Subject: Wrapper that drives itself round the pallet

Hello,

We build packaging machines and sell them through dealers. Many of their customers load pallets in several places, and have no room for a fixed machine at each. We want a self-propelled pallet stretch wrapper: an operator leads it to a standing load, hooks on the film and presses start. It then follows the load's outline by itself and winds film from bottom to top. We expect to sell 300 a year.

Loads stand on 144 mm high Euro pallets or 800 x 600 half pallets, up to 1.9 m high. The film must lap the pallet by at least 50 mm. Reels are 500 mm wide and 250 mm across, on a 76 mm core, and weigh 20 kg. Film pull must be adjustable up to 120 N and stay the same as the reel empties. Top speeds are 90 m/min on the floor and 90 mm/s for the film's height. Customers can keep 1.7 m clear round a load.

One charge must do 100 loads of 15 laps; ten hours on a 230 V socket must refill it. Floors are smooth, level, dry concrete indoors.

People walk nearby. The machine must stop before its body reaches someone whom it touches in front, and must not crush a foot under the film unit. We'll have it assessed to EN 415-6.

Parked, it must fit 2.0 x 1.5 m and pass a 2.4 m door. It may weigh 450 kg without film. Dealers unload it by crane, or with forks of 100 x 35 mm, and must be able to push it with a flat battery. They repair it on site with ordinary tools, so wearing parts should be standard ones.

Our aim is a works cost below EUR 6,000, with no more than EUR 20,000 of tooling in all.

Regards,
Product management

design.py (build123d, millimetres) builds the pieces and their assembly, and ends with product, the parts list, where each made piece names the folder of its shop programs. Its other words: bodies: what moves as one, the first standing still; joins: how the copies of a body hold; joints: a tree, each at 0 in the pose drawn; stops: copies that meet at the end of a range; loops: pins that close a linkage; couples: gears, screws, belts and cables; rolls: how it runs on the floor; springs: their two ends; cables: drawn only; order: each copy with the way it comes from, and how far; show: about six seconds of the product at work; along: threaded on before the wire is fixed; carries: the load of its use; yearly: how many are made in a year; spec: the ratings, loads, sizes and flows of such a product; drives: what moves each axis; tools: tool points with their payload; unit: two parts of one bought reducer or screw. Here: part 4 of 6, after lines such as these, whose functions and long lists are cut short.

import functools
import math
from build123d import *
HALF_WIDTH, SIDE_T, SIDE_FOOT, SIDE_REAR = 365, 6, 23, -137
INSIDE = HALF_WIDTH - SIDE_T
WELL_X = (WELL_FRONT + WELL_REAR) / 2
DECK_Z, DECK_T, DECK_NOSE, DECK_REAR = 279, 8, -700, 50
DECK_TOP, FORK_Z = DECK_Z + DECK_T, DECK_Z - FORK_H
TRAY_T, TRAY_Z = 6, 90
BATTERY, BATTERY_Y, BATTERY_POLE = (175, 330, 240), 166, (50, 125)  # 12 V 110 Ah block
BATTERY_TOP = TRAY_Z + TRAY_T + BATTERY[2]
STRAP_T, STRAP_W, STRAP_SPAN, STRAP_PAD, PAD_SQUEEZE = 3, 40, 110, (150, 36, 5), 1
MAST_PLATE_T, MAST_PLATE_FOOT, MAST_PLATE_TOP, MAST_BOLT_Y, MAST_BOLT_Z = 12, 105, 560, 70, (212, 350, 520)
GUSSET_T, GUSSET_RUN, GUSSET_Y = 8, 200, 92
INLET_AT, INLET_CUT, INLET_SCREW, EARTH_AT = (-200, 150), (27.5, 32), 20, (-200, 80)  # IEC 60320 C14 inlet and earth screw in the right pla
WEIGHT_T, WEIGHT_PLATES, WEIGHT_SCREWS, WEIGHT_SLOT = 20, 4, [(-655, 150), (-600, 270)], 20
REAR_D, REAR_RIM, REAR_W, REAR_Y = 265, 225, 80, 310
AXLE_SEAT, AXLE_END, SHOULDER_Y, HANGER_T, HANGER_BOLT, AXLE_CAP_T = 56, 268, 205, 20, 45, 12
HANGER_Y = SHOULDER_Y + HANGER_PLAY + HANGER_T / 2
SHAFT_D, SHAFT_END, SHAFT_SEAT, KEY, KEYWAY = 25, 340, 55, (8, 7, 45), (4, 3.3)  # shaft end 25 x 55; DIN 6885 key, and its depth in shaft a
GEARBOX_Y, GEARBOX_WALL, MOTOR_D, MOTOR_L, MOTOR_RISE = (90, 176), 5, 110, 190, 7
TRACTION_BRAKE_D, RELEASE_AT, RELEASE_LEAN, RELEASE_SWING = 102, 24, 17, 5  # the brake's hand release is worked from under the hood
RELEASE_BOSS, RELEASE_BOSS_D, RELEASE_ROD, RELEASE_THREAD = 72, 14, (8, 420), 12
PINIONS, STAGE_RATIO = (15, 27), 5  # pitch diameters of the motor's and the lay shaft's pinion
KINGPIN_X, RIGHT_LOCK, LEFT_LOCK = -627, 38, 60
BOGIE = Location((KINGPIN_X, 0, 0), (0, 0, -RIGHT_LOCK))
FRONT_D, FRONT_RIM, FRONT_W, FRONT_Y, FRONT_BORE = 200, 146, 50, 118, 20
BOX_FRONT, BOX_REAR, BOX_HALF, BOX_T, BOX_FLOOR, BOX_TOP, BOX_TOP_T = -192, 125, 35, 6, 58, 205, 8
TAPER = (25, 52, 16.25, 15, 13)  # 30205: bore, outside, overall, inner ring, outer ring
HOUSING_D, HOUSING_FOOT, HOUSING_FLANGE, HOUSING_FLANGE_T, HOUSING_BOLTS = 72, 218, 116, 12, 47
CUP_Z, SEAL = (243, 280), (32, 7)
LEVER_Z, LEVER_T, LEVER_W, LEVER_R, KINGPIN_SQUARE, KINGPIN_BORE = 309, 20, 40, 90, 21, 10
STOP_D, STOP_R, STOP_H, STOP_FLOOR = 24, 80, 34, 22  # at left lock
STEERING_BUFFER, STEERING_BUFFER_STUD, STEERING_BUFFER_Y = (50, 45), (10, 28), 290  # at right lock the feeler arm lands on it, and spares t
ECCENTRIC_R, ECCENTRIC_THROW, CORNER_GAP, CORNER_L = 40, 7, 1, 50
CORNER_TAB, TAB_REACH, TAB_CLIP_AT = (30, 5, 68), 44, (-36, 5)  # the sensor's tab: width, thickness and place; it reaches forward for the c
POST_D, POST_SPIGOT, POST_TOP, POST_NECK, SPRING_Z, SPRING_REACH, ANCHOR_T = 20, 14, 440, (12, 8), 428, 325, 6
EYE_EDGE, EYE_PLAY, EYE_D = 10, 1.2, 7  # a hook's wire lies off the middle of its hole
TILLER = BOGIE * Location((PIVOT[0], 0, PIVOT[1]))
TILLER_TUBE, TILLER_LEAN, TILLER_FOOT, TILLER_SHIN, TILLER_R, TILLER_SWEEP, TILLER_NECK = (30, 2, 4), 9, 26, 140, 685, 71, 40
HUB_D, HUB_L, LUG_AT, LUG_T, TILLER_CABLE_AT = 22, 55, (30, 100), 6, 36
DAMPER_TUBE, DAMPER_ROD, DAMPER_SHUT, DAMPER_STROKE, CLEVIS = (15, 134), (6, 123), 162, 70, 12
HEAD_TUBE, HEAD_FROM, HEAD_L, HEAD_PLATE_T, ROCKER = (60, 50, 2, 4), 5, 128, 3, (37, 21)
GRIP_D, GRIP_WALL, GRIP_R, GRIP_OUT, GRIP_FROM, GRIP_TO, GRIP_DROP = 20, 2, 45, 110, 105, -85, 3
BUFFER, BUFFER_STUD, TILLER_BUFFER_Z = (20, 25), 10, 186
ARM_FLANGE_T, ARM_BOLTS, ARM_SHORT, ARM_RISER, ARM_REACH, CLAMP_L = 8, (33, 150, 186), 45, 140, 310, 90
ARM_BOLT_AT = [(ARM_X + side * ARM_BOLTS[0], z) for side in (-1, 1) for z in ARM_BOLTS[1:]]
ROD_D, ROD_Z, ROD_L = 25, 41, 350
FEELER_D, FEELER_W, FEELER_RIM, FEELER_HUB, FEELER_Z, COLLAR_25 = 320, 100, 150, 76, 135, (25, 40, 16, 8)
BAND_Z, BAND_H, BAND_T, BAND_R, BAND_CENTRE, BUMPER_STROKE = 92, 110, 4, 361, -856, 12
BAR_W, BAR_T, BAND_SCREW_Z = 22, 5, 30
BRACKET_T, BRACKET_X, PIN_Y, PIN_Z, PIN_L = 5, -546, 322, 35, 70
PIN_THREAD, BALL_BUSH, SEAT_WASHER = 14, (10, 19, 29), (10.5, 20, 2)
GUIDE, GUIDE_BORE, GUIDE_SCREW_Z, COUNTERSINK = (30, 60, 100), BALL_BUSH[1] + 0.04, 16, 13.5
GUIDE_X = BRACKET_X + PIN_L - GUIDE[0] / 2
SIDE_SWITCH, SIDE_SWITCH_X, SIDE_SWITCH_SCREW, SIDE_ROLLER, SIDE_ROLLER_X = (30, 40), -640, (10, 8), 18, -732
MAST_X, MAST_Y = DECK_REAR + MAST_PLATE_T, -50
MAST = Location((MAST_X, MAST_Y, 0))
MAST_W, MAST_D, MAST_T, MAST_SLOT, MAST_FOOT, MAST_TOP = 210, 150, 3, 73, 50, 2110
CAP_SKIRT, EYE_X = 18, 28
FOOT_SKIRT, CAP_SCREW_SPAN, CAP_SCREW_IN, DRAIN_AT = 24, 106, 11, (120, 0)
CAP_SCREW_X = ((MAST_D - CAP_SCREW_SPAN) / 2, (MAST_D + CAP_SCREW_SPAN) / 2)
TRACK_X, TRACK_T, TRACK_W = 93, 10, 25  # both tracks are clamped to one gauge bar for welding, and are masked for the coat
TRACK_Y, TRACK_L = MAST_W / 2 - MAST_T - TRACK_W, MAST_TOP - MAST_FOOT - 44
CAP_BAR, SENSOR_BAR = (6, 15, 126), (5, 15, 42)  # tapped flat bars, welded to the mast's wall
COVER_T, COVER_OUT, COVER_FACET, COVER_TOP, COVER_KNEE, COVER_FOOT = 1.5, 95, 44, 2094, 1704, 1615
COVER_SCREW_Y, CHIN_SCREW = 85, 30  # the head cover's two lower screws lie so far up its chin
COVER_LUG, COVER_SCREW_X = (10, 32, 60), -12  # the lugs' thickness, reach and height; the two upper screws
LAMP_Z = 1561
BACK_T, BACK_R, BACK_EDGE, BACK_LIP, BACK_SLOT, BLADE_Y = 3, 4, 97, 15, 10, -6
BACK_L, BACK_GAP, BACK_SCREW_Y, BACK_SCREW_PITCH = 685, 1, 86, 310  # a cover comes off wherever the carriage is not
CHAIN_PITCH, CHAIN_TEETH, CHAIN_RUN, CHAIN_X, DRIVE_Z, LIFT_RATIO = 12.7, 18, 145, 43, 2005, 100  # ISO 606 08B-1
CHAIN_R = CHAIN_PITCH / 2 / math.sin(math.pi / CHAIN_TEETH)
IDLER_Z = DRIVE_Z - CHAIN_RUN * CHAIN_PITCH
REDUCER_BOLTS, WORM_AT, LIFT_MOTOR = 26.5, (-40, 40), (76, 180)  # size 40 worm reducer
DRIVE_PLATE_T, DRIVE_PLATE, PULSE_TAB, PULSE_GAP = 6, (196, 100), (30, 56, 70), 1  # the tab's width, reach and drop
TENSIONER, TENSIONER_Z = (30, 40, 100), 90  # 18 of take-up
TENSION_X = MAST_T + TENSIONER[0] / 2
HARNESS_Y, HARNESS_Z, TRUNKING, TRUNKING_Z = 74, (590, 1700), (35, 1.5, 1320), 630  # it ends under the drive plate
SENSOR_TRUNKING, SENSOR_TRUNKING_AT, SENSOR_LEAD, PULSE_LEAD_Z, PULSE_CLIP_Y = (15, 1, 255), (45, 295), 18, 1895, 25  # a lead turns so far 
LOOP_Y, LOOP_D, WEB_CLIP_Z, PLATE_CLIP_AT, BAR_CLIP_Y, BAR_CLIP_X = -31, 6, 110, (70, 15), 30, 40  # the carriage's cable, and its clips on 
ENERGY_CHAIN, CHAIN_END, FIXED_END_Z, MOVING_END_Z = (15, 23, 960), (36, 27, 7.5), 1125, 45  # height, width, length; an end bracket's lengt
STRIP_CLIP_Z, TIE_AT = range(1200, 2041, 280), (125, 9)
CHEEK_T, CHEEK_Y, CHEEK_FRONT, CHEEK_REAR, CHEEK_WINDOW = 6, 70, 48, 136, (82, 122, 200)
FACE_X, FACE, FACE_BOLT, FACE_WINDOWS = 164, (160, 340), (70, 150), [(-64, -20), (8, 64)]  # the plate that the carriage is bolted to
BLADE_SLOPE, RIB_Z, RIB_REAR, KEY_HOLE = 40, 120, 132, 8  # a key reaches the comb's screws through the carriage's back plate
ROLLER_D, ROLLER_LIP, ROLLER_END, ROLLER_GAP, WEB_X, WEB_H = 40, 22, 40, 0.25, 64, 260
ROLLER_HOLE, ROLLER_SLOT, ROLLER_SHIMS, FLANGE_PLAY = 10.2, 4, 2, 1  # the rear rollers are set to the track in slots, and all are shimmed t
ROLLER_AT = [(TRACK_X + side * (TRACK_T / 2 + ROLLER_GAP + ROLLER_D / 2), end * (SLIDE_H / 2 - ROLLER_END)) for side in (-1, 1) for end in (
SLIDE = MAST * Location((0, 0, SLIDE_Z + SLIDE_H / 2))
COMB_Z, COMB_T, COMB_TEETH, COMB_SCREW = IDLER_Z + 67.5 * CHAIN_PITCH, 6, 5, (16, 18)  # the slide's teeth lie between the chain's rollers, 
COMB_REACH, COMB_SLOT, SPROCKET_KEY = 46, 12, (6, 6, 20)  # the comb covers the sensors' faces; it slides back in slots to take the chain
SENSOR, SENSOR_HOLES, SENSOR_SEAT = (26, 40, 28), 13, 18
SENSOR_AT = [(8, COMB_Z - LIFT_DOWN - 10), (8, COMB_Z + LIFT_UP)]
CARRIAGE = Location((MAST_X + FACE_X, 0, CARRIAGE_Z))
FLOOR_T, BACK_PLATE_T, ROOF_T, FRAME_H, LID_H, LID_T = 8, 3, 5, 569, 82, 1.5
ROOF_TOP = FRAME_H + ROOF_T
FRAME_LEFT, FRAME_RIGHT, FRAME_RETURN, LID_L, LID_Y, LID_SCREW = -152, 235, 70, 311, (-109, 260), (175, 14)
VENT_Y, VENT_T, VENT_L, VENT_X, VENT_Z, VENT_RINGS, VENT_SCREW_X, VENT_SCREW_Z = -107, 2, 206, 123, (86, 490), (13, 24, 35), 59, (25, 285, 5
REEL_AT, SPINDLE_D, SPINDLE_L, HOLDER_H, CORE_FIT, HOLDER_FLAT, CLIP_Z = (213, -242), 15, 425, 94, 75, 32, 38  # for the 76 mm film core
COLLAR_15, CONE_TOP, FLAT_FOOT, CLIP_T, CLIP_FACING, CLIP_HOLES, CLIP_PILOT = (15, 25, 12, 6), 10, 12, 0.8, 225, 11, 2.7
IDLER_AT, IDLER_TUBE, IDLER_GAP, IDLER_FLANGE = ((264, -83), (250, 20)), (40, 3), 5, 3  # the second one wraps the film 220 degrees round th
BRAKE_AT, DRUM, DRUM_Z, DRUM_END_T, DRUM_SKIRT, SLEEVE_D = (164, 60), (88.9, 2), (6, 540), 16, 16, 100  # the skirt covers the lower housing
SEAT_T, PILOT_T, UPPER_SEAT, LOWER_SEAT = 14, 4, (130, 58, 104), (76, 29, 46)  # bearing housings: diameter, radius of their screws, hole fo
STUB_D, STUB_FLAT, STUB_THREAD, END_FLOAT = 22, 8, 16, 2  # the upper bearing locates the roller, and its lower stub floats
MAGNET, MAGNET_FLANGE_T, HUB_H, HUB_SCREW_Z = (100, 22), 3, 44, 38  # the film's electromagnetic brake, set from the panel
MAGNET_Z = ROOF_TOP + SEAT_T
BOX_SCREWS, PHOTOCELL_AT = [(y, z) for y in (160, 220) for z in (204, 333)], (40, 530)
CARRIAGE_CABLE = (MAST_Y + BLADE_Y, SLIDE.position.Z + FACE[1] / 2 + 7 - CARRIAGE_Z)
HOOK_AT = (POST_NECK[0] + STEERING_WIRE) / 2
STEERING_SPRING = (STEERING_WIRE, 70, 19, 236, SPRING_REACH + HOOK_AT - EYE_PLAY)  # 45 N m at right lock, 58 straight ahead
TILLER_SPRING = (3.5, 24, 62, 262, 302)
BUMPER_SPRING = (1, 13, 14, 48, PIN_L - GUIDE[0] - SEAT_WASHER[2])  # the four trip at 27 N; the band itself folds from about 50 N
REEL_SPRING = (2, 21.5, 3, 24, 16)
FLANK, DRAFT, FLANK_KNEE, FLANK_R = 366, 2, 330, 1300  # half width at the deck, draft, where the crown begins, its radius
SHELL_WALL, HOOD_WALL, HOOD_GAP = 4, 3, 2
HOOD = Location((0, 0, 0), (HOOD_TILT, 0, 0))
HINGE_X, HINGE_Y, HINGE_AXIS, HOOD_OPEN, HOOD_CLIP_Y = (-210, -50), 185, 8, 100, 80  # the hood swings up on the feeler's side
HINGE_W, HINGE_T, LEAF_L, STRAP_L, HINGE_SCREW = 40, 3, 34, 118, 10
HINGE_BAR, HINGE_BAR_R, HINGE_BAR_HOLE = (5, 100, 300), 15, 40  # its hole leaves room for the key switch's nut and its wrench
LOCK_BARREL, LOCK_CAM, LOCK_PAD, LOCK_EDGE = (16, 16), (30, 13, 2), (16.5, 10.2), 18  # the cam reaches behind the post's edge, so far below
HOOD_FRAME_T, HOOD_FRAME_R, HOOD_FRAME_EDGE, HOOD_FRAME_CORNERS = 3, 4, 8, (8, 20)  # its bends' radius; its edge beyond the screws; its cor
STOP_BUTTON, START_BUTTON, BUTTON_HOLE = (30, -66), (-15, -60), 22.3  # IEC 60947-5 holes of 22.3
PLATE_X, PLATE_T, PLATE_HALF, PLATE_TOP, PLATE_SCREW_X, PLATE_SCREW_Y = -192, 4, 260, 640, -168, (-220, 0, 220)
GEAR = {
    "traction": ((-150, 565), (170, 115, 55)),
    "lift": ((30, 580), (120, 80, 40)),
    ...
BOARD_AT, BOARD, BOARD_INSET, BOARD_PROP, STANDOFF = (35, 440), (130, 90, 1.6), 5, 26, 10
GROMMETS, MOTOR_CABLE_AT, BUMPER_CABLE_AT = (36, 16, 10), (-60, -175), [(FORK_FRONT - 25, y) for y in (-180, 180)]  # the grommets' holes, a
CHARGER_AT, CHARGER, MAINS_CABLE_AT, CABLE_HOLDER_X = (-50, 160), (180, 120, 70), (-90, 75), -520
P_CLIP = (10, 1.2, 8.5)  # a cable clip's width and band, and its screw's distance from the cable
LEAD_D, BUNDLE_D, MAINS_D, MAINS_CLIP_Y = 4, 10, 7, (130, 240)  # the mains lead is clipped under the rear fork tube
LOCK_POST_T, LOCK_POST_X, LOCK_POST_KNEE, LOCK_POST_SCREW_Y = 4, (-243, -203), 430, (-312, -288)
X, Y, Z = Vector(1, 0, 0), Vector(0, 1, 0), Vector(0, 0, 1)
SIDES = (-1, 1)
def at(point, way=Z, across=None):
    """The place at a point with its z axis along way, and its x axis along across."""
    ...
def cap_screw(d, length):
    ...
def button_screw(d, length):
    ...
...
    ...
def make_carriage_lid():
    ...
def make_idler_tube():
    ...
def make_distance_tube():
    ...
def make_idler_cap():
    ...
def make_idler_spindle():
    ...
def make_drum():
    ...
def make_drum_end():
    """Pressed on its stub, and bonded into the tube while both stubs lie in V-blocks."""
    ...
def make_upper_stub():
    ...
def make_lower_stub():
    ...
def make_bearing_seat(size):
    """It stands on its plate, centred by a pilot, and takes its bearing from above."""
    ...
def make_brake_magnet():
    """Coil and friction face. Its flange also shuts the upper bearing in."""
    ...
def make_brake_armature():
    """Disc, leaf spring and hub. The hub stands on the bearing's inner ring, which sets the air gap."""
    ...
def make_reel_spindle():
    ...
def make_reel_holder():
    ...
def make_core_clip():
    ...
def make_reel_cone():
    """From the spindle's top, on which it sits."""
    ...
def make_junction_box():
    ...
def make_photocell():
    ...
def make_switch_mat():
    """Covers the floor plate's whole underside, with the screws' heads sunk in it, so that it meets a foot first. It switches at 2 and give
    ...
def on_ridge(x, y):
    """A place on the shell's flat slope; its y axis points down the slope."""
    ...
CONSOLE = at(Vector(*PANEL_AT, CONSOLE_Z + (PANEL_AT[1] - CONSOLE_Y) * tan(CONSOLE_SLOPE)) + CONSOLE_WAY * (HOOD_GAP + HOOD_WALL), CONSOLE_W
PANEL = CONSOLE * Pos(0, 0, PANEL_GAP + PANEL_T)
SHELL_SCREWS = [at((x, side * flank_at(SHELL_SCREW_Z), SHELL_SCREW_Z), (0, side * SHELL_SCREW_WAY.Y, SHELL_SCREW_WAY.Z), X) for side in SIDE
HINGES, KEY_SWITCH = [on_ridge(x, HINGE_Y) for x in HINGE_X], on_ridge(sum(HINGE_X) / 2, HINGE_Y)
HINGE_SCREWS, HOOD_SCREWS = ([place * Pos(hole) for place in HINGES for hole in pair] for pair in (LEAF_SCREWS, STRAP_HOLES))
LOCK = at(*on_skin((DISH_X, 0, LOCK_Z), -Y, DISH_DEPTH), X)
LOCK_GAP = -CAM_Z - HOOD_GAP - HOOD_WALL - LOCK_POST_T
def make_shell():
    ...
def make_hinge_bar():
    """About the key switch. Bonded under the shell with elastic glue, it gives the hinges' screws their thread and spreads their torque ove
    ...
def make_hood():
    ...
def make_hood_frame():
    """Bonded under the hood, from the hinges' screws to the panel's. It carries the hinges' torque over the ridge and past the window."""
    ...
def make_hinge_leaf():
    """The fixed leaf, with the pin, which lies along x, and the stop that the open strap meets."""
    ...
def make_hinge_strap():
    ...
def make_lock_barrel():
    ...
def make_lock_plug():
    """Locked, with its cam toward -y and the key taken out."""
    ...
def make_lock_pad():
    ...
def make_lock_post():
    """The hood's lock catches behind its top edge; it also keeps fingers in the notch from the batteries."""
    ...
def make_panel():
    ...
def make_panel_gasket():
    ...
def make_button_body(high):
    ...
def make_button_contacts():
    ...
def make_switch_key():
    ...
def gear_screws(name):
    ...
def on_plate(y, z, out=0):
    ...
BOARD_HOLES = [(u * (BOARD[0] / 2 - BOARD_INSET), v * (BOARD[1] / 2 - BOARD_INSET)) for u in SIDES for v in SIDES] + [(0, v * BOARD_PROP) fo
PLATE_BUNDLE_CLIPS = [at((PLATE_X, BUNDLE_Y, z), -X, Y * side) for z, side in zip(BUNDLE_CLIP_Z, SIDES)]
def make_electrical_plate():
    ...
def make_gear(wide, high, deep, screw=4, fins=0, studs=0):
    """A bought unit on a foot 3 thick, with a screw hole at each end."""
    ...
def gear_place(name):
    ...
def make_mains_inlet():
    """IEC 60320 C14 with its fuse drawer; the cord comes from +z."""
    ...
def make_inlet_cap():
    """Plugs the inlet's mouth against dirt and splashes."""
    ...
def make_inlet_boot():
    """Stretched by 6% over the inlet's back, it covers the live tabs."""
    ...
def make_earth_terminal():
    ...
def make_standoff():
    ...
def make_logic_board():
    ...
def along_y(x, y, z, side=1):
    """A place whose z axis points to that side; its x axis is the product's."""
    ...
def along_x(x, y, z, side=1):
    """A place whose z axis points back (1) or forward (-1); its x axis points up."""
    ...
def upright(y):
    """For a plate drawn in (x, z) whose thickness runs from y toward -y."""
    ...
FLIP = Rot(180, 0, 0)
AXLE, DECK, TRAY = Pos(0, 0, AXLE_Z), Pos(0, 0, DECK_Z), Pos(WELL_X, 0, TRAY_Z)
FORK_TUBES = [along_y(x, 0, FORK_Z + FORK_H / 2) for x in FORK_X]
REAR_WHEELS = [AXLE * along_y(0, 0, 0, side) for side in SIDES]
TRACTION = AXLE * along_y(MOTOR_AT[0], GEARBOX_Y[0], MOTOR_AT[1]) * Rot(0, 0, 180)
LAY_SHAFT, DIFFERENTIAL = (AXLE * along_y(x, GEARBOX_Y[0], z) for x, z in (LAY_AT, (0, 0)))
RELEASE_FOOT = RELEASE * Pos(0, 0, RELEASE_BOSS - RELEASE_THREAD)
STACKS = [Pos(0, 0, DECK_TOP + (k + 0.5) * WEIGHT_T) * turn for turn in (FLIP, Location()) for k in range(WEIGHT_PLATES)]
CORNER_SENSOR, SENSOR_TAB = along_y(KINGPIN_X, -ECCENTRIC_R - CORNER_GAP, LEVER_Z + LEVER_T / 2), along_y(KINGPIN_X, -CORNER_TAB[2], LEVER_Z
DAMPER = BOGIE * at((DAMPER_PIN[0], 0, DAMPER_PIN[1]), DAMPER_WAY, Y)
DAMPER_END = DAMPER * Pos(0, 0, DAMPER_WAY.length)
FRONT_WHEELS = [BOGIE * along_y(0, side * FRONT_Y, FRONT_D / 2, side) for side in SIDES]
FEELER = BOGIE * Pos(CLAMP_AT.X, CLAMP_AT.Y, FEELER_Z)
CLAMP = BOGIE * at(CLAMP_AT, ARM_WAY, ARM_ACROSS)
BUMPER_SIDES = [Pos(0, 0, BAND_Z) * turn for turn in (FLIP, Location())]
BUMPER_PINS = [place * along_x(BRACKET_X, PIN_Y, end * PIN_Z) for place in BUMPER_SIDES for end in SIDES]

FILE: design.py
BRACKETS = [place * Pos(BRACKET_X, BRACKET_Y) for place in BUMPER_SIDES]
SIDE_SWITCHES = [place * along_x(SIDE_SWITCH_X, SIDE_SWITCH_Y, 0, -1) for place in BUMPER_SIDES]
INLET, EARTH = at((INLET_AT[0], HALF_WIDTH, INLET_AT[1]), Y, -X), at((EARTH_AT[0], INSIDE, EARTH_AT[1]), -Y, Z)
DRIVE, IDLER = MAST * along_x(0, 0, DRIVE_Z), MAST * along_x(0, 0, IDLER_Z)
LIFT_MOTOR_AT = MAST * Pos(WORM)
CAPS = [MAST * Pos(0, 0, MAST_FOOT) * FLIP, MAST * Pos(0, 0, MAST_TOP)]
CAP_SCREWS = [CAPS[0] * along_y(x, side * (MAST_HALF + MAST_T), -CAP_SCREW_IN, side) for side in SIDES for x in CAP_SCREW_X]
COVER_SCREWS = [MAST * place * Pos(x, side * COVER_SCREW_Y, COVER_T) for place, x in ((CHIN, -CHIN_SCREW), (Pos(0, 0, COVER_TOP), COVER_SCREW_X)) for side in SIDES]
HEAD_CLIPS = [MAST * Pos(0, 0, DRIVE_Z) * PLATE_CLIP, *[MAST * Pos(0, 0, EYE_BAR_Z) * clip for clip in BAR_CLIPS]]
LOOP_CLIPS = [SLIDE * at((WEB_REAR, LOOP_Y, WEB_CLIP_Z), X, -Y), *HEAD_CLIPS, *[MAST * at((MAST_D, LOOP_Y, z), -X, -Y) for z in STRIP_CLIP_Z]]
LEAD_CLIPS = [*[place * TONGUE_CLIP for place in BRACKETS], MAST * PULSE_CLIP, SENSOR_TAB * TAB_CLIP, *[DECK * clip for clip in DECK_LEAD_CLIPS], *[TRAY * clip for clip in TRAY_CLIPS]]
BUNDLE_CLIPS, MAINS_CLIPS = [*[DECK * clip for clip in DECK_BUNDLE_CLIPS], *PLATE_BUNDLE_CLIPS], [FORK_TUBES[1] * clip for clip in FORK_CLIPS]
CHAIN_ENDS = [MAST * along_x(MAST_D, LOOP_Y, FIXED_END_Z, -1), SLIDE * along_x(WEB_REAR, LOOP_Y, MOVING_END_Z)]
CABLE_TIE = SLIDE * Pos(TIE_AT[0], BLADE_Y, FACE[1] / 2)
PULSE, PULSE_SHELF = (MAST * Pos(CHAIN_X, 0, DRIVE_Z - drop) for drop in (CHAIN_R + 3 + PULSE_GAP, PULSE_TAB[2]))
ROLLERS = [SLIDE * along_y(x, side * ROLLER_BEARING_Y, z, side) for side in SIDES for x, z in ROLLER_AT]
LAMP = MAST * along_x(0, 0, LAMP_Z, -1)
BRAKE, REEL = CARRIAGE * Pos(BRAKE_AT), CARRIAGE * Pos(REEL_AT)
IDLERS = [CARRIAGE * Pos(place) for place in IDLER_AT]
IDLER_ENDS = [place * end for place in IDLERS for end in (Location(), Pos(0, 0, FRAME_H) * FLIP)]
HOUSINGS, FILM_BRAKE = [BRAKE, BRAKE * Pos(0, 0, ROOF_TOP)], BRAKE * Pos(0, 0, MAGNET_Z)
BRAKE_BEARINGS = [place * Pos(0, 0, SEAT_T - BEARINGS[6004][3]) for place in HOUSINGS]

STEERING_HOOK, TILLER_HOOK = at((LEVER_TIP[0], LEVER_TIP[1] + HOOK_AT, SPRING_Z), -Y, X), BOGIE * at(SPRING_EYE + X * EYE_PLAY, X, Y)
HOLDER = REEL * Location((0, 0, 3), (0, 0, CLIP_FACING))
PHOTOCELL = CARRIAGE * along_y(PHOTOCELL_AT[0], FRAME_RIGHT, PHOTOCELL_AT[1])
BUTTONS = [PANEL * Pos(place) for place in (STOP_BUTTON, START_BUTTON)]
HOOD_LOCK, HOOD_CLIP = LOCK * Pos(0, 0, HOOD_GAP + HOOD_WALL), on_ridge(sum(HINGE_X) / 2, HOOD_CLIP_Y) * Pos(0, 0, HOOD_GAP - HOOD_FRAME_T) * FLIP
FEELER_COLLARS = [FEELER * Pos(0, 0, z) for z in (-FEELER_HUB / 2 - COLLAR_25[2], FEELER_HUB / 2)]
REEL_COLLAR = HOLDER * Pos(0, 0, HOLDER_H + 3 + REEL_SPRING[4]) * Rot(0, 0, -CLIP_FACING)


def many(places, piece):
    return [place * piece for place in places]


if __name__ == "__main__":
    assembly = Compound(children=[
        DECK * make_deck(),  # Deck-1
        *many(FORK_TUBES, make_fork_tube()),  # Fork tube
        upright(-INSIDE) * make_side_plate(),  # Left side plate-1
        upright(HALF_WIDTH) * make_side_plate(True),  # Right side plate-1
        TRAY * make_battery_tray(),  # Battery tray-1
        *many([Location((RAIL_X, 0, DECK_TOP), (0, 0, turn)) * Location((0, RAIL_Y, 0), (DRAFT, 0, 0)) for turn in (180, 0)], make_shell_rail()),  # Shell rail
        Pos(DECK_REAR, MAST_Y, 0) * make_mast_plate(),  # Mast plate-1
        *many([Pos(DECK_REAR, MAST_Y + side * GUSSET_Y, DECK_TOP) for side in SIDES], make_gusset()),  # Gusset
        *many([AXLE * Pos(0, side * HANGER_Y) for side in SIDES], make_axle_hanger()),  # Axle hanger
        Pos(*SPRING_ANCHOR, DECK_TOP) * make_spring_anchor(),  # Spring anchor-1
        BUFFER_SEAT * make_buffer_block(),  # Buffer block-1
        SENSOR_TAB * make_sensor_tab(),  # Sensor tab-1
        *many(STACKS, make_counterweight()),  # Counterweight
        *many([Pos(x, y, DECK_TOP + WEIGHT_PLATES * WEIGHT_T) for x, y in STACK_SCREWS], cap_screw(8, 90)),  # Counterweight screw
        AXLE * make_transaxle(),  # Transaxle-1
        REAR_WHEELS[0] * make_half_shaft(-1),  # Left half shaft-1
        REAR_WHEELS[1] * make_half_shaft(1),  # Right half shaft-1
        DIFFERENTIAL * make_differential(),  # Differential-1
        LAY_SHAFT * make_lay_shaft(),  # Lay shaft-1
        TRACTION * make_motor(MOTOR_D, MOTOR_L, PINIONS[0]),  # Traction motor-1
        TRACTION * make_rotor(MOTOR_D, MOTOR_L, PINIONS[0], 38),  # Traction rotor-1
        TRACTION * Pos(0, 0, -MOTOR_L) * make_motor_brake(TRACTION_BRAKE_D, PINIONS[0], release=True),  # Traction brake-1
        RELEASE * make_release_yoke(),  # Release yoke-1
        RELEASE * make_release_switch(),  # Release switch-1
        RELEASE_FOOT * make_release_rod(),  # Release rod-1
        RELEASE_FOOT * Pos(0, 0, RELEASE_ROD[1] - RELEASE_THREAD) * make_ball_knob(),  # Release knob-1
        *many([AXLE * Pos(0, side * HANGER_Y, -AXLE_SEAT / 2 - AXLE_CAP_T) for side in SIDES], make_axle_cap()),  # Axle cap
        *many([AXLE * at((end * HANGER_BOLT, side * HANGER_Y, -AXLE_SEAT / 2 - AXLE_CAP_T), -Z) for side in SIDES for end in SIDES], cap_screw(10, 30)),  # Axle screw
        *many([place * WHEEL_KEY for place in REAR_WHEELS], make_key(KEY)),  # Wheel key
        *many([place * Pos(0, 0, REAR_Y) for place in REAR_WHEELS], make_rear_wheel()),  # Rear wheel
        *many([place * Pos(0, 0, REAR_Y) for place in REAR_WHEELS], make_tyre(REAR_D, REAR_RIM, REAR_W)),  # Rear tyre
        *many([place * Pos(0, 0, SHAFT_END + 2) for place in REAR_WHEELS], washer(10.5, 40, 5)),  # Rear wheel washer
        *many([place * Pos(0, 0, SHAFT_END + 7) for place in REAR_WHEELS], washer(10.7, 16.6, 2)),  # Wedge washer
        *many([place * Pos(0, 0, SHAFT_END + 9) for place in REAR_WHEELS], hex_bolt(10, 25)),  # Rear wheel bolt
        Pos(KINGPIN_X, 0, DECK_TOP) * make_kingpin_housing(),  # Kingpin housing-1
        *many([Pos(x, y, HOUSING_TOP) for x, y in HOUSING_SCREWS], cap_screw(8, 20)),  # Housing screw
        *many([BOGIE * Pos(0, 0, CUP_Z[0]) * FLIP, BOGIE * Pos(0, 0, CUP_Z[1])], make_taper_cup()),  # Kingpin cup
        *many([BOGIE * Pos(0, 0, CUP_Z[0]) * FLIP, BOGIE * Pos(0, 0, CUP_Z[1])], make_taper_cone()),  # Kingpin cone
        BOGIE * Pos(0, 0, HOUSING_FOOT) * washer(SEAL[0], TAPER[1], SEAL[1]),  # Kingpin seal-1
        Pos(KINGPIN_X, 0, BOX_TOP) * make_kingpin(),  # Kingpin-1
        BOGIE * Pos(0, 0, CONE_Z[1]) * make_kingpin_spacer(),  # Kingpin spacer-1
        Pos(KINGPIN_X, 0, LEVER_Z) * make_steering_lever(),  # Steering lever-1
        Pos(*LEVER_TIP, LEVER_Z) * make_spring_post(),  # Spring post-1
        BOGIE * Pos(0, 0, LEVER_Z + LEVER_T) * washer(21, 37, 3),  # Kingpin washer-1
        BOGIE * Pos(0, 0, LEVER_Z + LEVER_T + 3) * nut(20, 18, 6),  # Kingpin nut-1
        Pos(*STOP_AT, DECK_TOP) * make_steering_stop(),  # Steering stop-1
        Pos(*STOP_AT, DECK_TOP + STOP_FLOOR) * cap_screw(8, 30),  # Stop screw-1
        BUFFER_SEAT * FLIP * make_buffer(STEERING_BUFFER, STEERING_BUFFER_STUD),  # Steering buffer-1
        CORNER_SENSOR * make_barrel_switch(12, CORNER_L),  # Corner sensor-1
        *many([SENSOR_TAB * FLIP, SENSOR_TAB * Pos(0, 0, CORNER_TAB[1])], make_ring_nut(12, 17, 4)),  # Corner nut
        STEERING_HOOK * make_tension_spring(STEERING_SPRING),  # Steering spring-1
        BOGIE * upright(-BOX_IN) * make_bogie_cheek(),  # Left bogie cheek-1
        BOGIE * upright(BOX_HALF) * make_bogie_cheek(True),  # Right bogie cheek-1
        BOGIE * Pos(0, 0, CHEEK_TOP) * make_bogie_top(),  # Bogie top-1
        BOGIE * Pos(0, 0, BOX_FLOOR) * make_bogie_floor(),  # Bogie floor-1
        BOGIE * Pos(BOX_FRONT, 0, 0) * make_bogie_front(),  # Bogie front-1
        BOGIE * along_y(0, 0, FRONT_D / 2) * make_front_axle(),  # Front axle-1
        *many(FRONT_WHEELS, make_wheel_bearing(FRONT_BORE, FRONT_W)),  # Front wheel bearing
        *many(FRONT_WHEELS, make_front_wheel()),  # Front wheel
        *many(FRONT_WHEELS, make_tyre(FRONT_D, FRONT_RIM, FRONT_W)),  # Front tyre
        *many([place * Pos(0, 0, FRONT_W / 2) for place in FRONT_WHEELS], washer(8.4, 24, 2)),  # Front wheel washer
        *many([place * Pos(0, 0, FRONT_W / 2 + 2) for place in FRONT_WHEELS], button_screw(8, 16)),  # Front wheel screw
        BOGIE * along_x(BOX_FRONT, 0, TILLER_BUFFER_Z, -1) * make_buffer(),  # Tiller buffer-1
        BOGIE * Pos(HANGER_EYE) * make_spring_hanger(),  # Spring hanger-1
        TILLER_HOOK * make_tension_spring(TILLER_SPRING),  # Tiller spring-1
        DAMPER * make_damper_tube(),  # Damper tube-1
        DAMPER_END * make_damper_rod(),  # Damper rod-1
        DAMPER * at((-BOX_HALF, 0, 0), -X) * shoulder_screw(8, 2 * BOX_HALF, 6, 11),  # Damper pin-1
        DAMPER * at((BOX_HALF, 0, 0), X) * nut(6, 5.2, 1.8),  # Damper nut-1
        DAMPER_END * at((-CLEVIS / 2, 0, 0), -X) * shoulder_screw(6, CLEVIS, 5, 9.5),  # Clevis pin-1
        DAMPER_END * at((CLEVIS / 2, 0, 0), X) * nut(5, 4.7, 1.5),  # Clevis nut-1
        TILLER * along_y(0, -BOX_HALF, 0, -1) * shoulder_screw(12, 2 * BOX_HALF, 10, 16),  # Tiller pin-1
        TILLER * along_y(0, BOX_HALF, 0) * nut(10, 8.4, 3),  # Tiller pin nut-1
        TILLER * SHIN * make_tiller(),  # Tiller-1
        TILLER * SHIN * Pos(0, 0, -TILLER_FOOT) * make_tiller_foot(),  # Tiller foot-1
        TILLER * along_y(0, 0, 0) * make_tiller_hub(),  # Tiller hub-1
        *many([TILLER * along_y(0, side * HUB_L / 2, 0, side) for side in SIDES], make_tiller_bush()),  # Tiller bush
        TILLER * Pos(LUG_EYE) * make_tiller_lug(),  # Tiller lug-1
        TILLER * HEAD * Pos(0, 0, HEAD_FROM - HEAD_PLATE_T) * make_head_plate(HEAD_FLOOR_HOLE),  # Head floor-1
        TILLER * HEAD * Pos(0, 0, HEAD_FROM) * make_tiller_head(),  # Tiller head-1
        TILLER * HEAD * Pos(0, 0, HEAD_FROM + HEAD_L) * make_head_plate(HEAD_CAP_HOLE),  # Head cap-1
        *many([TILLER * HEAD * Location((GRIP_DROP, 0, 0), (0, 0, turn)) for turn in (180, 0)], make_grip()),  # Grip
        TILLER * HEAD * Pos(0, 0, HEAD_FROM + HEAD_L + HEAD_PLATE_T) * make_rocker(),  # Travel rocker-1
        BOGIE * upright(BOX_HALF + ARM_FLANGE_T) * make_arm_flange(),  # Arm flange-1
        *many([BOGIE * along_y(x, ARM_START.Y, z) for x, z in ARM_BOLT_AT], cap_screw(8, 25)),  # Arm screw
        *many([BOGIE * along_y(x, BOX_IN, z, -1) for x, z in ARM_BOLT_AT], weld_nut(8)),  # Arm nut
        BOGIE * at(ARM_START, Y, -X) * make_arm_tube("root"),  # Arm root-1
        BOGIE * at(ARM_CORNER, ARM_WAY, ARM_ACROSS) * make_arm_tube("elbow"),  # Arm elbow-1
        BOGIE * at(RISER_FOOT, RISER_WAY, ARM_ACROSS) * make_arm_tube("riser"),  # Arm riser-1
        BOGIE * at(RISER_TOP, ARM_WAY, ARM_ACROSS) * make_arm_tube("tip"),  # Arm tip-1
        CLAMP * make_rod_clamp(),  # Rod clamp-1
        CLAMP * Pos(0, 0, ROD_D / 2 + 30) * set_screw(10, 30),  # Rod screw-1
        CLAMP * Pos(0, 0, CLAMP_L / 2) * make_arm_cap(),  # Arm cap-1
        FEELER * Pos(0, 0, ROD_Z - FEELER_Z) * make_feeler_rod(),  # Feeler rod-1
        *many(FEELER_COLLARS, collar(*COLLAR_25)),  # Feeler collar
        *many([place * at((ROD_D / 2 + 8, 0, COLLAR_25[2] / 2), X) for place in FEELER_COLLARS], set_screw(8, 8)),  # Feeler collar screw
        FEELER * make_wheel_bearing(ROD_D, FEELER_HUB),  # Feeler bearing-1
        FEELER * make_feeler_rim(),  # Feeler rim-1
        FEELER * make_feeler_tyre(),  # Feeler tyre-1
        Pos(BAND_CENTRE, 0, BAND_Z) * make_bumper_band(),  # Bumper band-1
        *many([place * along_y(BAR_X, BAND_R, 0) for place in BUMPER_SIDES], make_clamp_bar()),  # Clamp bar
        *many([place * along_y(BAR_X, BAND_R + BAR_T, end * BAND_SCREW_Z) for place in BUMPER_SIDES for end in SIDES], button_screw(5, 16)),  # Band screw
        *many(BRACKETS, make_bumper_bracket()),  # Bumper bracket
        *many(BUMPER_PINS, make_bumper_pin()),  # Bumper pin
        *many([place * end for place in BUMPER_PINS for end in (FLIP * Pos(0, 0, BRACKET_T), Pos(0, 0, PIN_L + 2))], button_screw(6, 14)),  # Pin screw
        *many([place * Pos(0, 0, PIN_L) for place in BUMPER_PINS], washer(6.4, 25, 2)),  # Pin washer
        *many(BUMPER_PINS, make_spring(BUMPER_SPRING)),  # Bumper spring
        *many([place * Pos(0, 0, BUMPER_SPRING[4]) for place in BUMPER_PINS], washer(*SEAT_WASHER)),  # Spring seat
        *many([place * Pos(0, 0, PIN_L - (GUIDE[0] + BALL_BUSH[2]) / 2) for place in BUMPER_PINS], washer(BALL_BUSH[0] + 0.04, *BALL_BUSH[1:])),  # Ball bush
        *many([place * Pos(GUIDE_X, INSIDE) for place in BUMPER_SIDES], make_bumper_guide()),  # Bumper guide
        *many([place * along_y(GUIDE_X, HALF_WIDTH, end * GUIDE_SCREW_Z) for place in BUMPER_SIDES for end in SIDES], countersunk_screw(6, 20)),  # Guide screw
        *many([place * along_x(BRACKET_X + BUMPER_STROKE + 2, PIN_Y, 0, -1) for place in BUMPER_SIDES], make_barrel_switch(12, 58)),  # Bumper switch
        *many([place * along_x(GUIDE_X - GUIDE[0] / 2, PIN_Y, 0, -1) for place in BUMPER_SIDES], make_ring_nut(12, 17, 4)),  # Switch nut
        *many(SIDE_SWITCHES, make_side_switch()),  # Side switch
        *many(SIDE_SWITCHES, make_switch_lever()),  # Side switch lever
        *many([place * at((end * SIDE_SWITCH_SCREW[0], -SIDE_SWITCH[0] / 2, SIDE_SWITCH_SCREW[1]), -Y) for place in SIDE_SWITCHES for end in SIDES], cap_screw(4, 35)),  # Side switch screw
        MAST * make_mast(),  # Mast-1
        *many([MAST * Pos(TRACK_X, side * (TRACK_Y + TRACK_W / 2), (MAST_FOOT + MAST_TOP) / 2) for side in SIDES], make_track()),  # Track
        *many([MAST * Pos(MAST_T, side * MAST_BOLT_Y) for side in SIDES], make_nut_bar()),  # Nut bar
        *many([MAST * along_x(-MAST_PLATE_T, y, z, -1) for y, z in MAST_BOLTS], cap_screw(10, 25)),  # Mast bolt
        CAPS[1] * make_mast_cap(),  # Mast cap-1
        CAPS[0] * make_mast_cap(foot=True),  # Foot cap-1
        *many(CAP_SCREWS, button_screw(6, 12)),  # Cap screw
        *many([CAPS[0] * along_y(MAST_D / 2, side * (MAST_HALF - MAST_T), -CAP_SCREW_IN, -side) for side in SIDES], make_thread_bar(CAP_BAR, 6, CAP_SCREW_SPAN)),  # Cap bar
        *many([place * Pos(place_on_cap) * FLIP for place in CAPS for place_on_cap in BUFFER_AT], make_buffer()),  # Lift buffer
        *many([place * Pos(*place_on_cap, MAST_T) for place in CAPS for place_on_cap in BUFFER_AT], nut(6, 5.2, 1.8)),  # Buffer nut
        CAPS[1] * Pos(EYE_X, 0, MAST_T) * make_lifting_eye(),  # Lifting eye-1
        MAST * Pos(0, 0, EYE_BAR_Z) * make_eye_bar(),  # Eye bar-1
        *many(LOOP_CLIPS, make_p_clip(LOOP_D)),  # Loop clip
        *many(clip_screws(HEAD_CLIPS, LOOP_D), button_screw(4, 8)),  # Head clip screw
        *many(CHAIN_ENDS, make_chain_end()),  # Energy chain end
        *many([SLIDE * along_x(WEB_REAR + 2 * P_CLIP[1], y, z) for y, z in WEB_LOOP_SCREWS], button_screw(4, 8)),  # Web clip screw
        *many([MAST * along_x(MAST_D + BACK_T, y, z) for y, z in STRIP_LOOP_SCREWS], button_screw(4, 12)),  # Cover clip screw
        *many([MAST * along_x(MAST_D - 2 * P_CLIP[1], y, z, -1) for y, z in STRIP_LOOP_SCREWS], nut(4, 3.2, 1.8)),  # Cover clip nut
        CABLE_TIE * make_cable_tie(),  # Cable tie-1
        MAST * Pos(MAST_T + TRUNKING[0] / 2, HARNESS_Y, TRUNKING_Z) * make_mast_trunking(),  # Trunking-1
        MAST * Pos(MAST_T + SENSOR_TRUNKING[0] / 2, *SENSOR_TRUNKING_AT) * make_trunking(SENSOR_TRUNKING),  # Sensor trunking-1
        CAPS[0] * Pos(TENSION_X, 0) * FLIP * nut(12, 10.8),  # Cap nut-1
        CAPS[0] * Pos(TENSION_X, 0, MAST_T) * hex_bolt(12, 65),  # Tension bolt-1
        MAST * Pos(TENSION_X, 0, TENSIONER_Z) * FLIP * nut(12, 10.8),  # Tension nut-1
        MAST * Pos(MAST_D, 0) * make_back_strip(),  # Back strip-1
        *many([MAST * Pos(MAST_D, 0, z) for z in BACK_Z], make_back_cover()),  # Back cover
        *many([MAST * along_x(MAST_D + BACK_T, side * BACK_SCREW_Y, z) for side in SIDES for z in BACK_SCREW_Z], button_screw(5, 8)),  # Back cover screw
        MAST * make_head_cover(),  # Head cover-1
        MAST * Pos(0, 0, COVER_TOP) * make_cover_top(),  # Cover top-1
        MAST * CHIN * make_cover_chin(),  # Cover chin-1
        *many([MAST * Pos(0, side * COVER_SCREW_Y, z) for z in (COVER_FOOT, COVER_TOP - COVER_LUG[2]) for side in SIDES], make_cover_lug()),  # Cover lug
        *many(COVER_SCREWS, button_screw(5, 10)),  # Cover screw
        LAMP * make_lamp_base(),  # Lamp base-1
        LAMP * make_lamp_lens(),  # Lamp lens-1
        LAMP * Pos(0, 0, -MAST_T - 6) * make_ring_nut(22, 27, 6),  # Lamp nut-1
        MAST * Pos(0, 0, DRIVE_Z) * make_lift_reducer(),  # Lift reducer-1
        MAST * Pos(0, 0, DRIVE_Z) * make_drive_plate(),  # Drive plate-1
        *many([MAST * along_x(MAST_T + DRIVE_PLATE_T, y, z) for y, z in REDUCER_SCREWS], cap_screw(6, 20)),  # Reducer screw
        PULSE * make_barrel_switch(8, 45),  # Pulse sensor-1
        *many([PULSE_SHELF * FLIP, PULSE_SHELF * Pos(0, 0, DRIVE_PLATE_T)], make_ring_nut(8, 13, 4)),  # Pulse nut
        LIFT_MOTOR_AT * make_motor(*LIFT_MOTOR, 12),  # Lift motor-1
        LIFT_MOTOR_AT * make_rotor(*LIFT_MOTOR, 12, 100),  # Lift rotor-1
        LIFT_MOTOR_AT * Pos(0, 0, -LIFT_MOTOR[1]) * make_motor_brake(LIFT_MOTOR[0], 12),  # Lift brake-1

        DRIVE * make_lift_shaft(),  # Lift shaft-1
        DRIVE * LIFT_KEY * make_key(SPROCKET_KEY),  # Sprocket key-1
        DRIVE * Pos(0, 0, CHAIN_X) * make_sprocket(True),  # Drive sprocket-1
        DRIVE * at((12.5 + 10, 0, CHAIN_X - 15), X) * set_screw(6, 10),  # Sprocket screw-1
        DRIVE * Pos(0, 0, CHAIN_X) * make_chain(),  # Chain-1
        MAST * Pos(MAST_T, 0, TENSIONER_Z) * make_tensioner(),  # Tensioner-1
        IDLER * Pos(0, 0, MAST_T + TENSIONER[0]) * washer(12.05, 24, 20),  # Idler race-1
        IDLER * Pos(0, 0, CHAIN_X) * make_sprocket(False),  # Idler sprocket-1
        IDLER * Pos(0, 0, MAST_T + TENSIONER[0] + 20) * hex_bolt(12, 45),  # Idler bolt-1
        *many([MAST * Pos(MAST_T + SENSOR_BAR[0], y, z) for y, z in SENSOR_AT], make_sensor()),  # Lift sensor
        *many([MAST * along_x(MAST_T + SENSOR_BAR[0] + SENSOR_SEAT, y, z) for y, z in SENSOR_SCREWS], cap_screw(4, 25)),  # Sensor screw
        *many([MAST * along_x(MAST_T, y, z) for y, z in SENSOR_AT], make_thread_bar(SENSOR_BAR, 4, 2 * SENSOR_HOLES)),  # Sensor bar
        *many([SLIDE * FLIP, SLIDE], make_slide_cheek()),  # Slide cheek
        SLIDE * Pos(WEB_X, 0) * make_slide_web(),  # Slide web-1
        SLIDE * Pos(0, BLADE_Y) * make_slide_blade(),  # Slide blade-1
        *many([SLIDE * Pos(0, 0, end * RIB_Z) for end in SIDES], make_slide_rib()),  # Slide rib
        SLIDE * Pos(BLADE_REAR, 0) * make_slide_face(),  # Slide face-1
        MAST * Pos(CHAIN_X, CHAIN_R, COMB_Z) * make_chain_comb(),  # Chain comb-1
        MAST * Pos(CHAIN_X, CHAIN_R, COMB_Z) * make_chain_keeper(),  # Chain keeper-1
        *many([SLIDE * along_x(WEB_X, y, z, -1) for y, z in COMB_SCREWS], washer(6.4, 12, WEB_X - CHAIN_X - COMB_T / 2)),  # Comb spacer
        *many([SLIDE * along_x(WEB_REAR, y, z) for y, z in COMB_SCREWS], cap_screw(6, 30)),  # Comb screw
        *many(ROLLERS, make_guide_roller()),  # Guide roller
        *many(ROLLERS, inner_ring(6000)),  # Roller inner ring
        *many(ROLLERS, outer_ring(6000)),  # Roller outer ring
        *many([place * FLIP for place in ROLLERS], washer(10.2, 15, ROLLER_STAND - ROLLER_SHIMS)),  # Roller spacer
        *many([place * Pos(0, 0, -ROLLER_STAND) for place in ROLLERS], washer(10.1, 16, ROLLER_SHIMS)),  # Roller shims
        *many([place * Pos(0, 0, BEARINGS[6000][3]) for place in ROLLERS], shoulder_screw(10, 20, 8, 13)),  # Roller screw
        *many([place * FLIP * Pos(0, 0, ROLLER_STAND + CHEEK_T) for place in ROLLERS], washer(8.4, 16, 1.6)),  # Roller washer
        *many([place * FLIP * Pos(0, 0, ROLLER_STAND + CHEEK_T + 1.6) for place in ROLLERS], nut(8, 6.8, 2.4)),  # Roller nut
        CARRIAGE * make_back_plate(),  # Back plate-1
        CARRIAGE * make_floor_plate(),  # Floor plate-1
        CARRIAGE * Pos(0, 0, FRAME_H) * make_roof_plate(),  # Roof plate-1
        CARRIAGE * make_corner_post(),  # Corner post-1
        CARRIAGE * Pos(0, VENT_BACK) * make_panel_post(),  # Panel post-1
        *many([CARRIAGE * Pos(LID_SCREW[0], y - side * (LID_T + ROOF_T / 2), ROOF_TOP) for y, side in zip(LID_Y, SIDES)], make_lid_lug()),  # Lid lug
        *many([CARRIAGE * along_x(BACK_PLATE_T, y, z) for y, z in CARRIAGE_BOLTS], cap_screw(6, 10)),  # Carriage bolt
        CARRIAGE * make_vent_panel(),  # Vent panel-1
        *many([CARRIAGE * along_y(VENT_SCREW_X, VENT_Y, z, -1) for z in VENT_SCREW_Z], button_screw(5, 8)),  # Vent screw
        CARRIAGE * Pos(0, 0, ROOF_TOP) * make_carriage_lid(),  # Carriage lid-1
        *many([CARRIAGE * along_y(LID_SCREW[0], y, ROOF_TOP + LID_SCREW[1], side) for y, side in zip(LID_Y, SIDES)], button_screw(5, 8)),  # Lid screw
        *many(IDLERS, make_idler_spindle()),  # Idler spindle
        *many([place * Pos(0, 0, IDLER_GAP + IDLER_FLANGE) for place in IDLERS], make_idler_tube()),  # Idler tube
        *many([place * Pos(0, 0, IDLER_GAP + BEARINGS[6001][3]) for place in IDLERS], make_distance_tube()),  # Distance tube
        *many([place * Pos(0, 0, IDLER_GAP) for place in IDLER_ENDS], make_idler_cap()),  # Idler cap
        *many([place * Pos(0, 0, IDLER_GAP) for place in IDLER_ENDS], inner_ring(6001)),  # Idler inner ring
        *many([place * Pos(0, 0, IDLER_GAP) for place in IDLER_ENDS], outer_ring(6001)),  # Idler outer ring
        *many(IDLER_ENDS, washer(12.2, 16, IDLER_GAP)),  # Idler spacer
        *many([place * FLIP * Pos(0, 0, plate) for place, plate in zip(IDLER_ENDS, (FLOOR_T, ROOF_T) * 2)], button_screw(6, 16)),  # Spindle screw
        BRAKE * Pos(0, 0, DRUM_Z[0]) * make_drum(),  # Brake drum-1
        *many([BRAKE * Pos(0, 0, z) for z in (DRUM_Z[0] + DRUM_SKIRT, DRUM_Z[1] - DRUM_END_T)], make_drum_end()),  # Drum end
        BRAKE * Pos(0, 0, DRUM_Z[1]) * make_upper_stub(),  # Upper stub-1
        BRAKE * Pos(0, 0, DRUM_Z[0] + DRUM_SKIRT) * make_lower_stub(),  # Lower stub-1
        BRAKE * Pos(0, 0, DRUM_Z[0]) * washer(DRUM[0], SLEEVE_D, DRUM_Z[1] - DRUM_Z[0]),  # Drum sleeve-1
        *many(BRAKE_BEARINGS, inner_ring(6004)),  # Drum inner ring
        *many(BRAKE_BEARINGS, outer_ring(6004)),  # Drum outer ring
        HOUSINGS[0] * make_bearing_seat(LOWER_SEAT),  # Lower housing-1
        HOUSINGS[1] * make_bearing_seat(UPPER_SEAT),  # Upper housing-1
        *many([CARRIAGE * Pos(x, y, SEAT_T) for x, y in LOWER_SCREWS], button_screw(5, 20)),  # Drum housing screw
        FILM_BRAKE * make_brake_magnet(),  # Film brake magnet-1
        FILM_BRAKE * make_brake_armature(),  # Film brake armature-1
        *many([CARRIAGE * Pos(x, y, MAGNET_Z + MAGNET_FLANGE_T) for x, y in UPPER_SCREWS], button_screw(5, 25)),  # Film brake screw
        FILM_BRAKE * at((STUB_FLAT + 10, 0, HUB_SCREW_Z), X) * set_screw(6, 10),  # Hub screw-1
        FILM_BRAKE * Pos(0, 0, HUB_H) * washer(6.4, 25, 2),  # Stub washer-1
        FILM_BRAKE * Pos(0, 0, HUB_H + 2) * button_screw(6, 16),  # Stub screw-1
        REEL * make_reel_spindle(),  # Reel spindle-1
        REEL * FLIP * Pos(0, 0, FLOOR_T) * button_screw(8, 25),  # Reel screw-1
        *many([REEL, HOLDER * Pos(0, 0, HOLDER_H)], washer(15.5, 40, 3)),  # Reel washer
        HOLDER * make_reel_holder(),  # Reel holder-1
        HOLDER * Pos(HOLDER_FLAT, 0, CLIP_Z) * make_core_clip(),  # Core clip-1
        *many([HOLDER * along_x(HOLDER_FLAT + CLIP_T, side * CLIP_HOLES, CLIP_Z) for side in SIDES], make_clip_screw()),  # Clip screw
        HOLDER * Pos(0, 0, HOLDER_H + 3) * make_spring(REEL_SPRING),  # Reel spring-1
        REEL_COLLAR * collar(*COLLAR_15),  # Reel collar-1
        REEL_COLLAR * at((SPINDLE_D / 2 + 6, 0, COLLAR_15[2] / 2), X) * set_screw(6, 6),  # Reel collar screw-1
        REEL * Pos(0, 0, SPINDLE_L) * make_reel_cone(),  # Reel cone-1
        REEL * Pos(0, 0, SPINDLE_L + CONE_TOP) * washer(6.4, 18, 1.6),  # Cone washer-1
        REEL * Pos(0, 0, SPINDLE_L + CONE_TOP + 1.6) * button_screw(6, 20),  # Cone screw-1
        CARRIAGE * Pos(BACK_PLATE_T, 0) * make_junction_box(),  # Junction box-1
        *many([CARRIAGE * along_x(0, y, z, -1) for y, z in BOX_SCREWS], button_screw(4, 12)),  # Box screw
        PHOTOCELL * make_photocell(),  # Photocell-1
        PHOTOCELL * Pos(0, 0, -BACK_PLATE_T - 4) * make_ring_nut(18, 24, 4),  # Photocell nut-1
        CARRIAGE * Pos(0, 0, -FLOOR_T) * make_switch_mat(),  # Switch mat-1
        *many([Location((WELL_X, side * BATTERY_Y, TRAY_Z + TRAY_T)) for side in SIDES], make_battery()),  # Battery
        *many([Pos(WELL_X, side * BATTERY_Y, DECK_TOP) for side in SIDES], make_battery_strap()),  # Battery strap
        *many([Pos(WELL_X, side * BATTERY_Y, BATTERY_TOP - PAD_SQUEEZE) for side in SIDES], make_battery_pad()),  # Battery pad
        *many([Pos(x, y, DECK_TOP + STRAP_T) for x, y in STRAP_SCREWS], cap_screw(6, 10)),  # Strap screw
        Pos(*CHARGER_AT, DECK_TOP) * make_gear(*CHARGER, screw=6, fins=10),  # Charger-1
        *many([Pos(x, y, DECK_TOP + 3) for x, y in CHARGER_SCREWS], cap_screw(6, 10)),  # Charger screw
        INLET * make_mains_inlet(),  # Mains inlet-1
        *many([INLET * Pos(end * INLET_SCREW, 0, 3) for end in SIDES], countersunk_screw(3, 8)),  # Inlet screw
        INLET * make_inlet_boot(),  # Inlet boot-1
        INLET * Pos(0, 0, 3) * make_inlet_cap(),  # Inlet cap-1
        EARTH * FLIP * Pos(0, 0, SIDE_T) * button_screw(5, 16),  # Earth screw-1
        EARTH * make_earth_terminal(),  # Earth terminal-1
        EARTH * Pos(0, 0, 0.8) * nut(5, 4.7, 1.5),  # Earth nut-1
        make_electrical_plate(),  # Electrical plate-1
        *many([Pos(PLATE_SCREW_X, y, DECK_TOP + PLATE_T) for y in PLATE_SCREW_Y], cap_screw(6, 10)),  # Plate screw
        gear_place("traction") * make_gear(*GEAR["traction"][1], fins=10),  # Traction controller-1
        gear_place("lift") * make_gear(*GEAR["lift"][1], fins=7),  # Lift controller-1
        gear_place("relay") * make_gear(*GEAR["relay"][1]),  # Safety relay-1
        gear_place("beeper") * make_gear(*GEAR["beeper"][1]),  # Beeper-1
        gear_place("contactor") * make_gear(*GEAR["contactor"][1], studs=2),  # Contactor-1
        gear_place("lift contactor") * make_gear(*GEAR["lift contactor"][1], studs=2),  # Lift contactor-1
        gear_place("fuse") * make_gear(*GEAR["fuse"][1], studs=2),  # Main fuse-1
        gear_place("plug") * make_gear(*GEAR["plug"][1]),  # Disconnect plug-1
        gear_place("terminals") * make_gear(*GEAR["terminals"][1], studs=6),  # Terminal block-1
        *many([on_plate(y, z, 3) for name in GEAR for y, z in gear_screws(name)], cap_screw(4, 8)),  # Gear screw
        *many([on_plate(*BOARD_AT) * Pos(place) for place in BOARD_HOLES], make_standoff()),  # Standoff
        on_plate(*BOARD_AT, STANDOFF) * make_logic_board(),  # Logic board-1
        *many([on_plate(*BOARD_AT, STANDOFF + BOARD[2]) * Pos(place) for place in BOARD_HOLES], button_screw(3, 6)),  # Board screw
        Pos(*MOTOR_CABLE_AT, DECK_Z) * make_grommet(GROMMETS[0], DECK_T),  # Motor grommet-1
        *many([Pos(x, y, DECK_Z) for x, y in (*BUMPER_CABLE_AT, MAINS_CABLE_AT)], make_grommet(GROMMETS[1], DECK_T)),  # Deck grommet
        *many([Pos(CABLE_HOLDER_X, y, FORK_Z) * FLIP for _, y in BUMPER_CABLE_AT], make_cable_holder(LEAD_D)),  # Cable holder
        *many(LEAD_CLIPS, make_p_clip(LEAD_D)),  # Lead clip
        *many(clip_screws(LEAD_CLIPS, LEAD_D), button_screw(4, 8)),  # Lead clip screw
        *many(BUNDLE_CLIPS, make_p_clip(BUNDLE_D)),  # Bundle clip
        *many(clip_screws(BUNDLE_CLIPS, BUNDLE_D), button_screw(4, 8)),  # Bundle clip screw
        *many(MAINS_CLIPS, make_p_clip(MAINS_D)),  # Mains clip
        *many(clip_screws(MAINS_CLIPS, MAINS_D), button_screw(4, 6)),  # Mains clip screw
        *many([MAST * along_x(0, HARNESS_Y, z) for z in HARNESS_Z], make_grommet(GROMMETS[0], MAST_T)),  # Mast grommet
        CARRIAGE * along_x(0, *CARRIAGE_CABLE) * make_grommet(GROMMETS[2], BACK_PLATE_T),  # Carriage grommet-1
        TILLER * SHIN * along_x(TILLER_TUBE[0] / 2, 0, TILLER_CABLE_AT, -1) * make_grommet(GROMMETS[2], TILLER_TUBE[1]),  # Tiller grommet-1
        make_lock_post(),  # Lock post-1
        *many([Pos(x, y, DECK_TOP + LOCK_POST_T) for x, y in LOCK_POST_SCREWS], cap_screw(6, 10)),  # Lock post screw
        LOCK * Pos(0, -LOCK_EDGE - 10, -LOCK_GAP) * make_lock_pad(),  # Lock pad-1
        make_shell(),  # Shell-1
        *many(SHELL_SCREWS, button_screw(5, 10)),  # Shell screw
        KEY_SWITCH * Pos(0, 0, -SHELL_WALL - HINGE_BAR[0]) * make_hinge_bar(),  # Hinge bar-1
        KEY_SWITCH * make_button_body(9),  # Key switch-1
        KEY_SWITCH * make_switch_key(),  # Key switch key-1
        KEY_SWITCH * Pos(0, 0, -SHELL_WALL - 6) * washer(22, 29, 6),  # Key switch nut-1
        KEY_SWITCH * make_button_contacts(),  # Key switch contacts-1
        HOOD * make_hood(),  # Hood-1
        make_hood_frame(),  # Hood frame-1
        *many(HINGES, make_hinge_leaf()),  # Hinge leaf
        *many(HINGES, make_hinge_strap()),  # Hinge strap
        *many([place * Pos(0, 0, HINGE_T) for place in HINGE_SCREWS], button_screw(5, 12)),  # Hinge screw
        *many([place * Pos(0, 0, HINGE_AXIS) for place in HOOD_SCREWS], button_screw(5, 20)),  # Hood screw
        *many([place * Pos(0, 0, HOOD_GAP - HOOD_FRAME_T) * FLIP for place in HOOD_SCREWS], washer(5.3, 15, 1.2)),  # Hood washer
        *many([place * Pos(0, 0, HOOD_GAP - HOOD_FRAME_T - 1.2) * FLIP for place in HOOD_SCREWS], nut(5, 4.7, 1.5)),  # Hood nut
        HOOD_CLIP * make_cable_holder(12),  # Hood clip-1
        HOOD_LOCK * make_lock_barrel(),  # Hood lock-1
        HOOD_LOCK * make_lock_plug(),  # Hood lock plug-1
        HOOD_LOCK * Pos(0, 0, -HOOD_WALL) * FLIP * make_ring_nut(LOCK_BARREL[0], 19, 2.5),  # Lock nut-1
        CONSOLE * make_panel_gasket(),  # Panel gasket-1
        PANEL * make_panel(),  # Panel-1
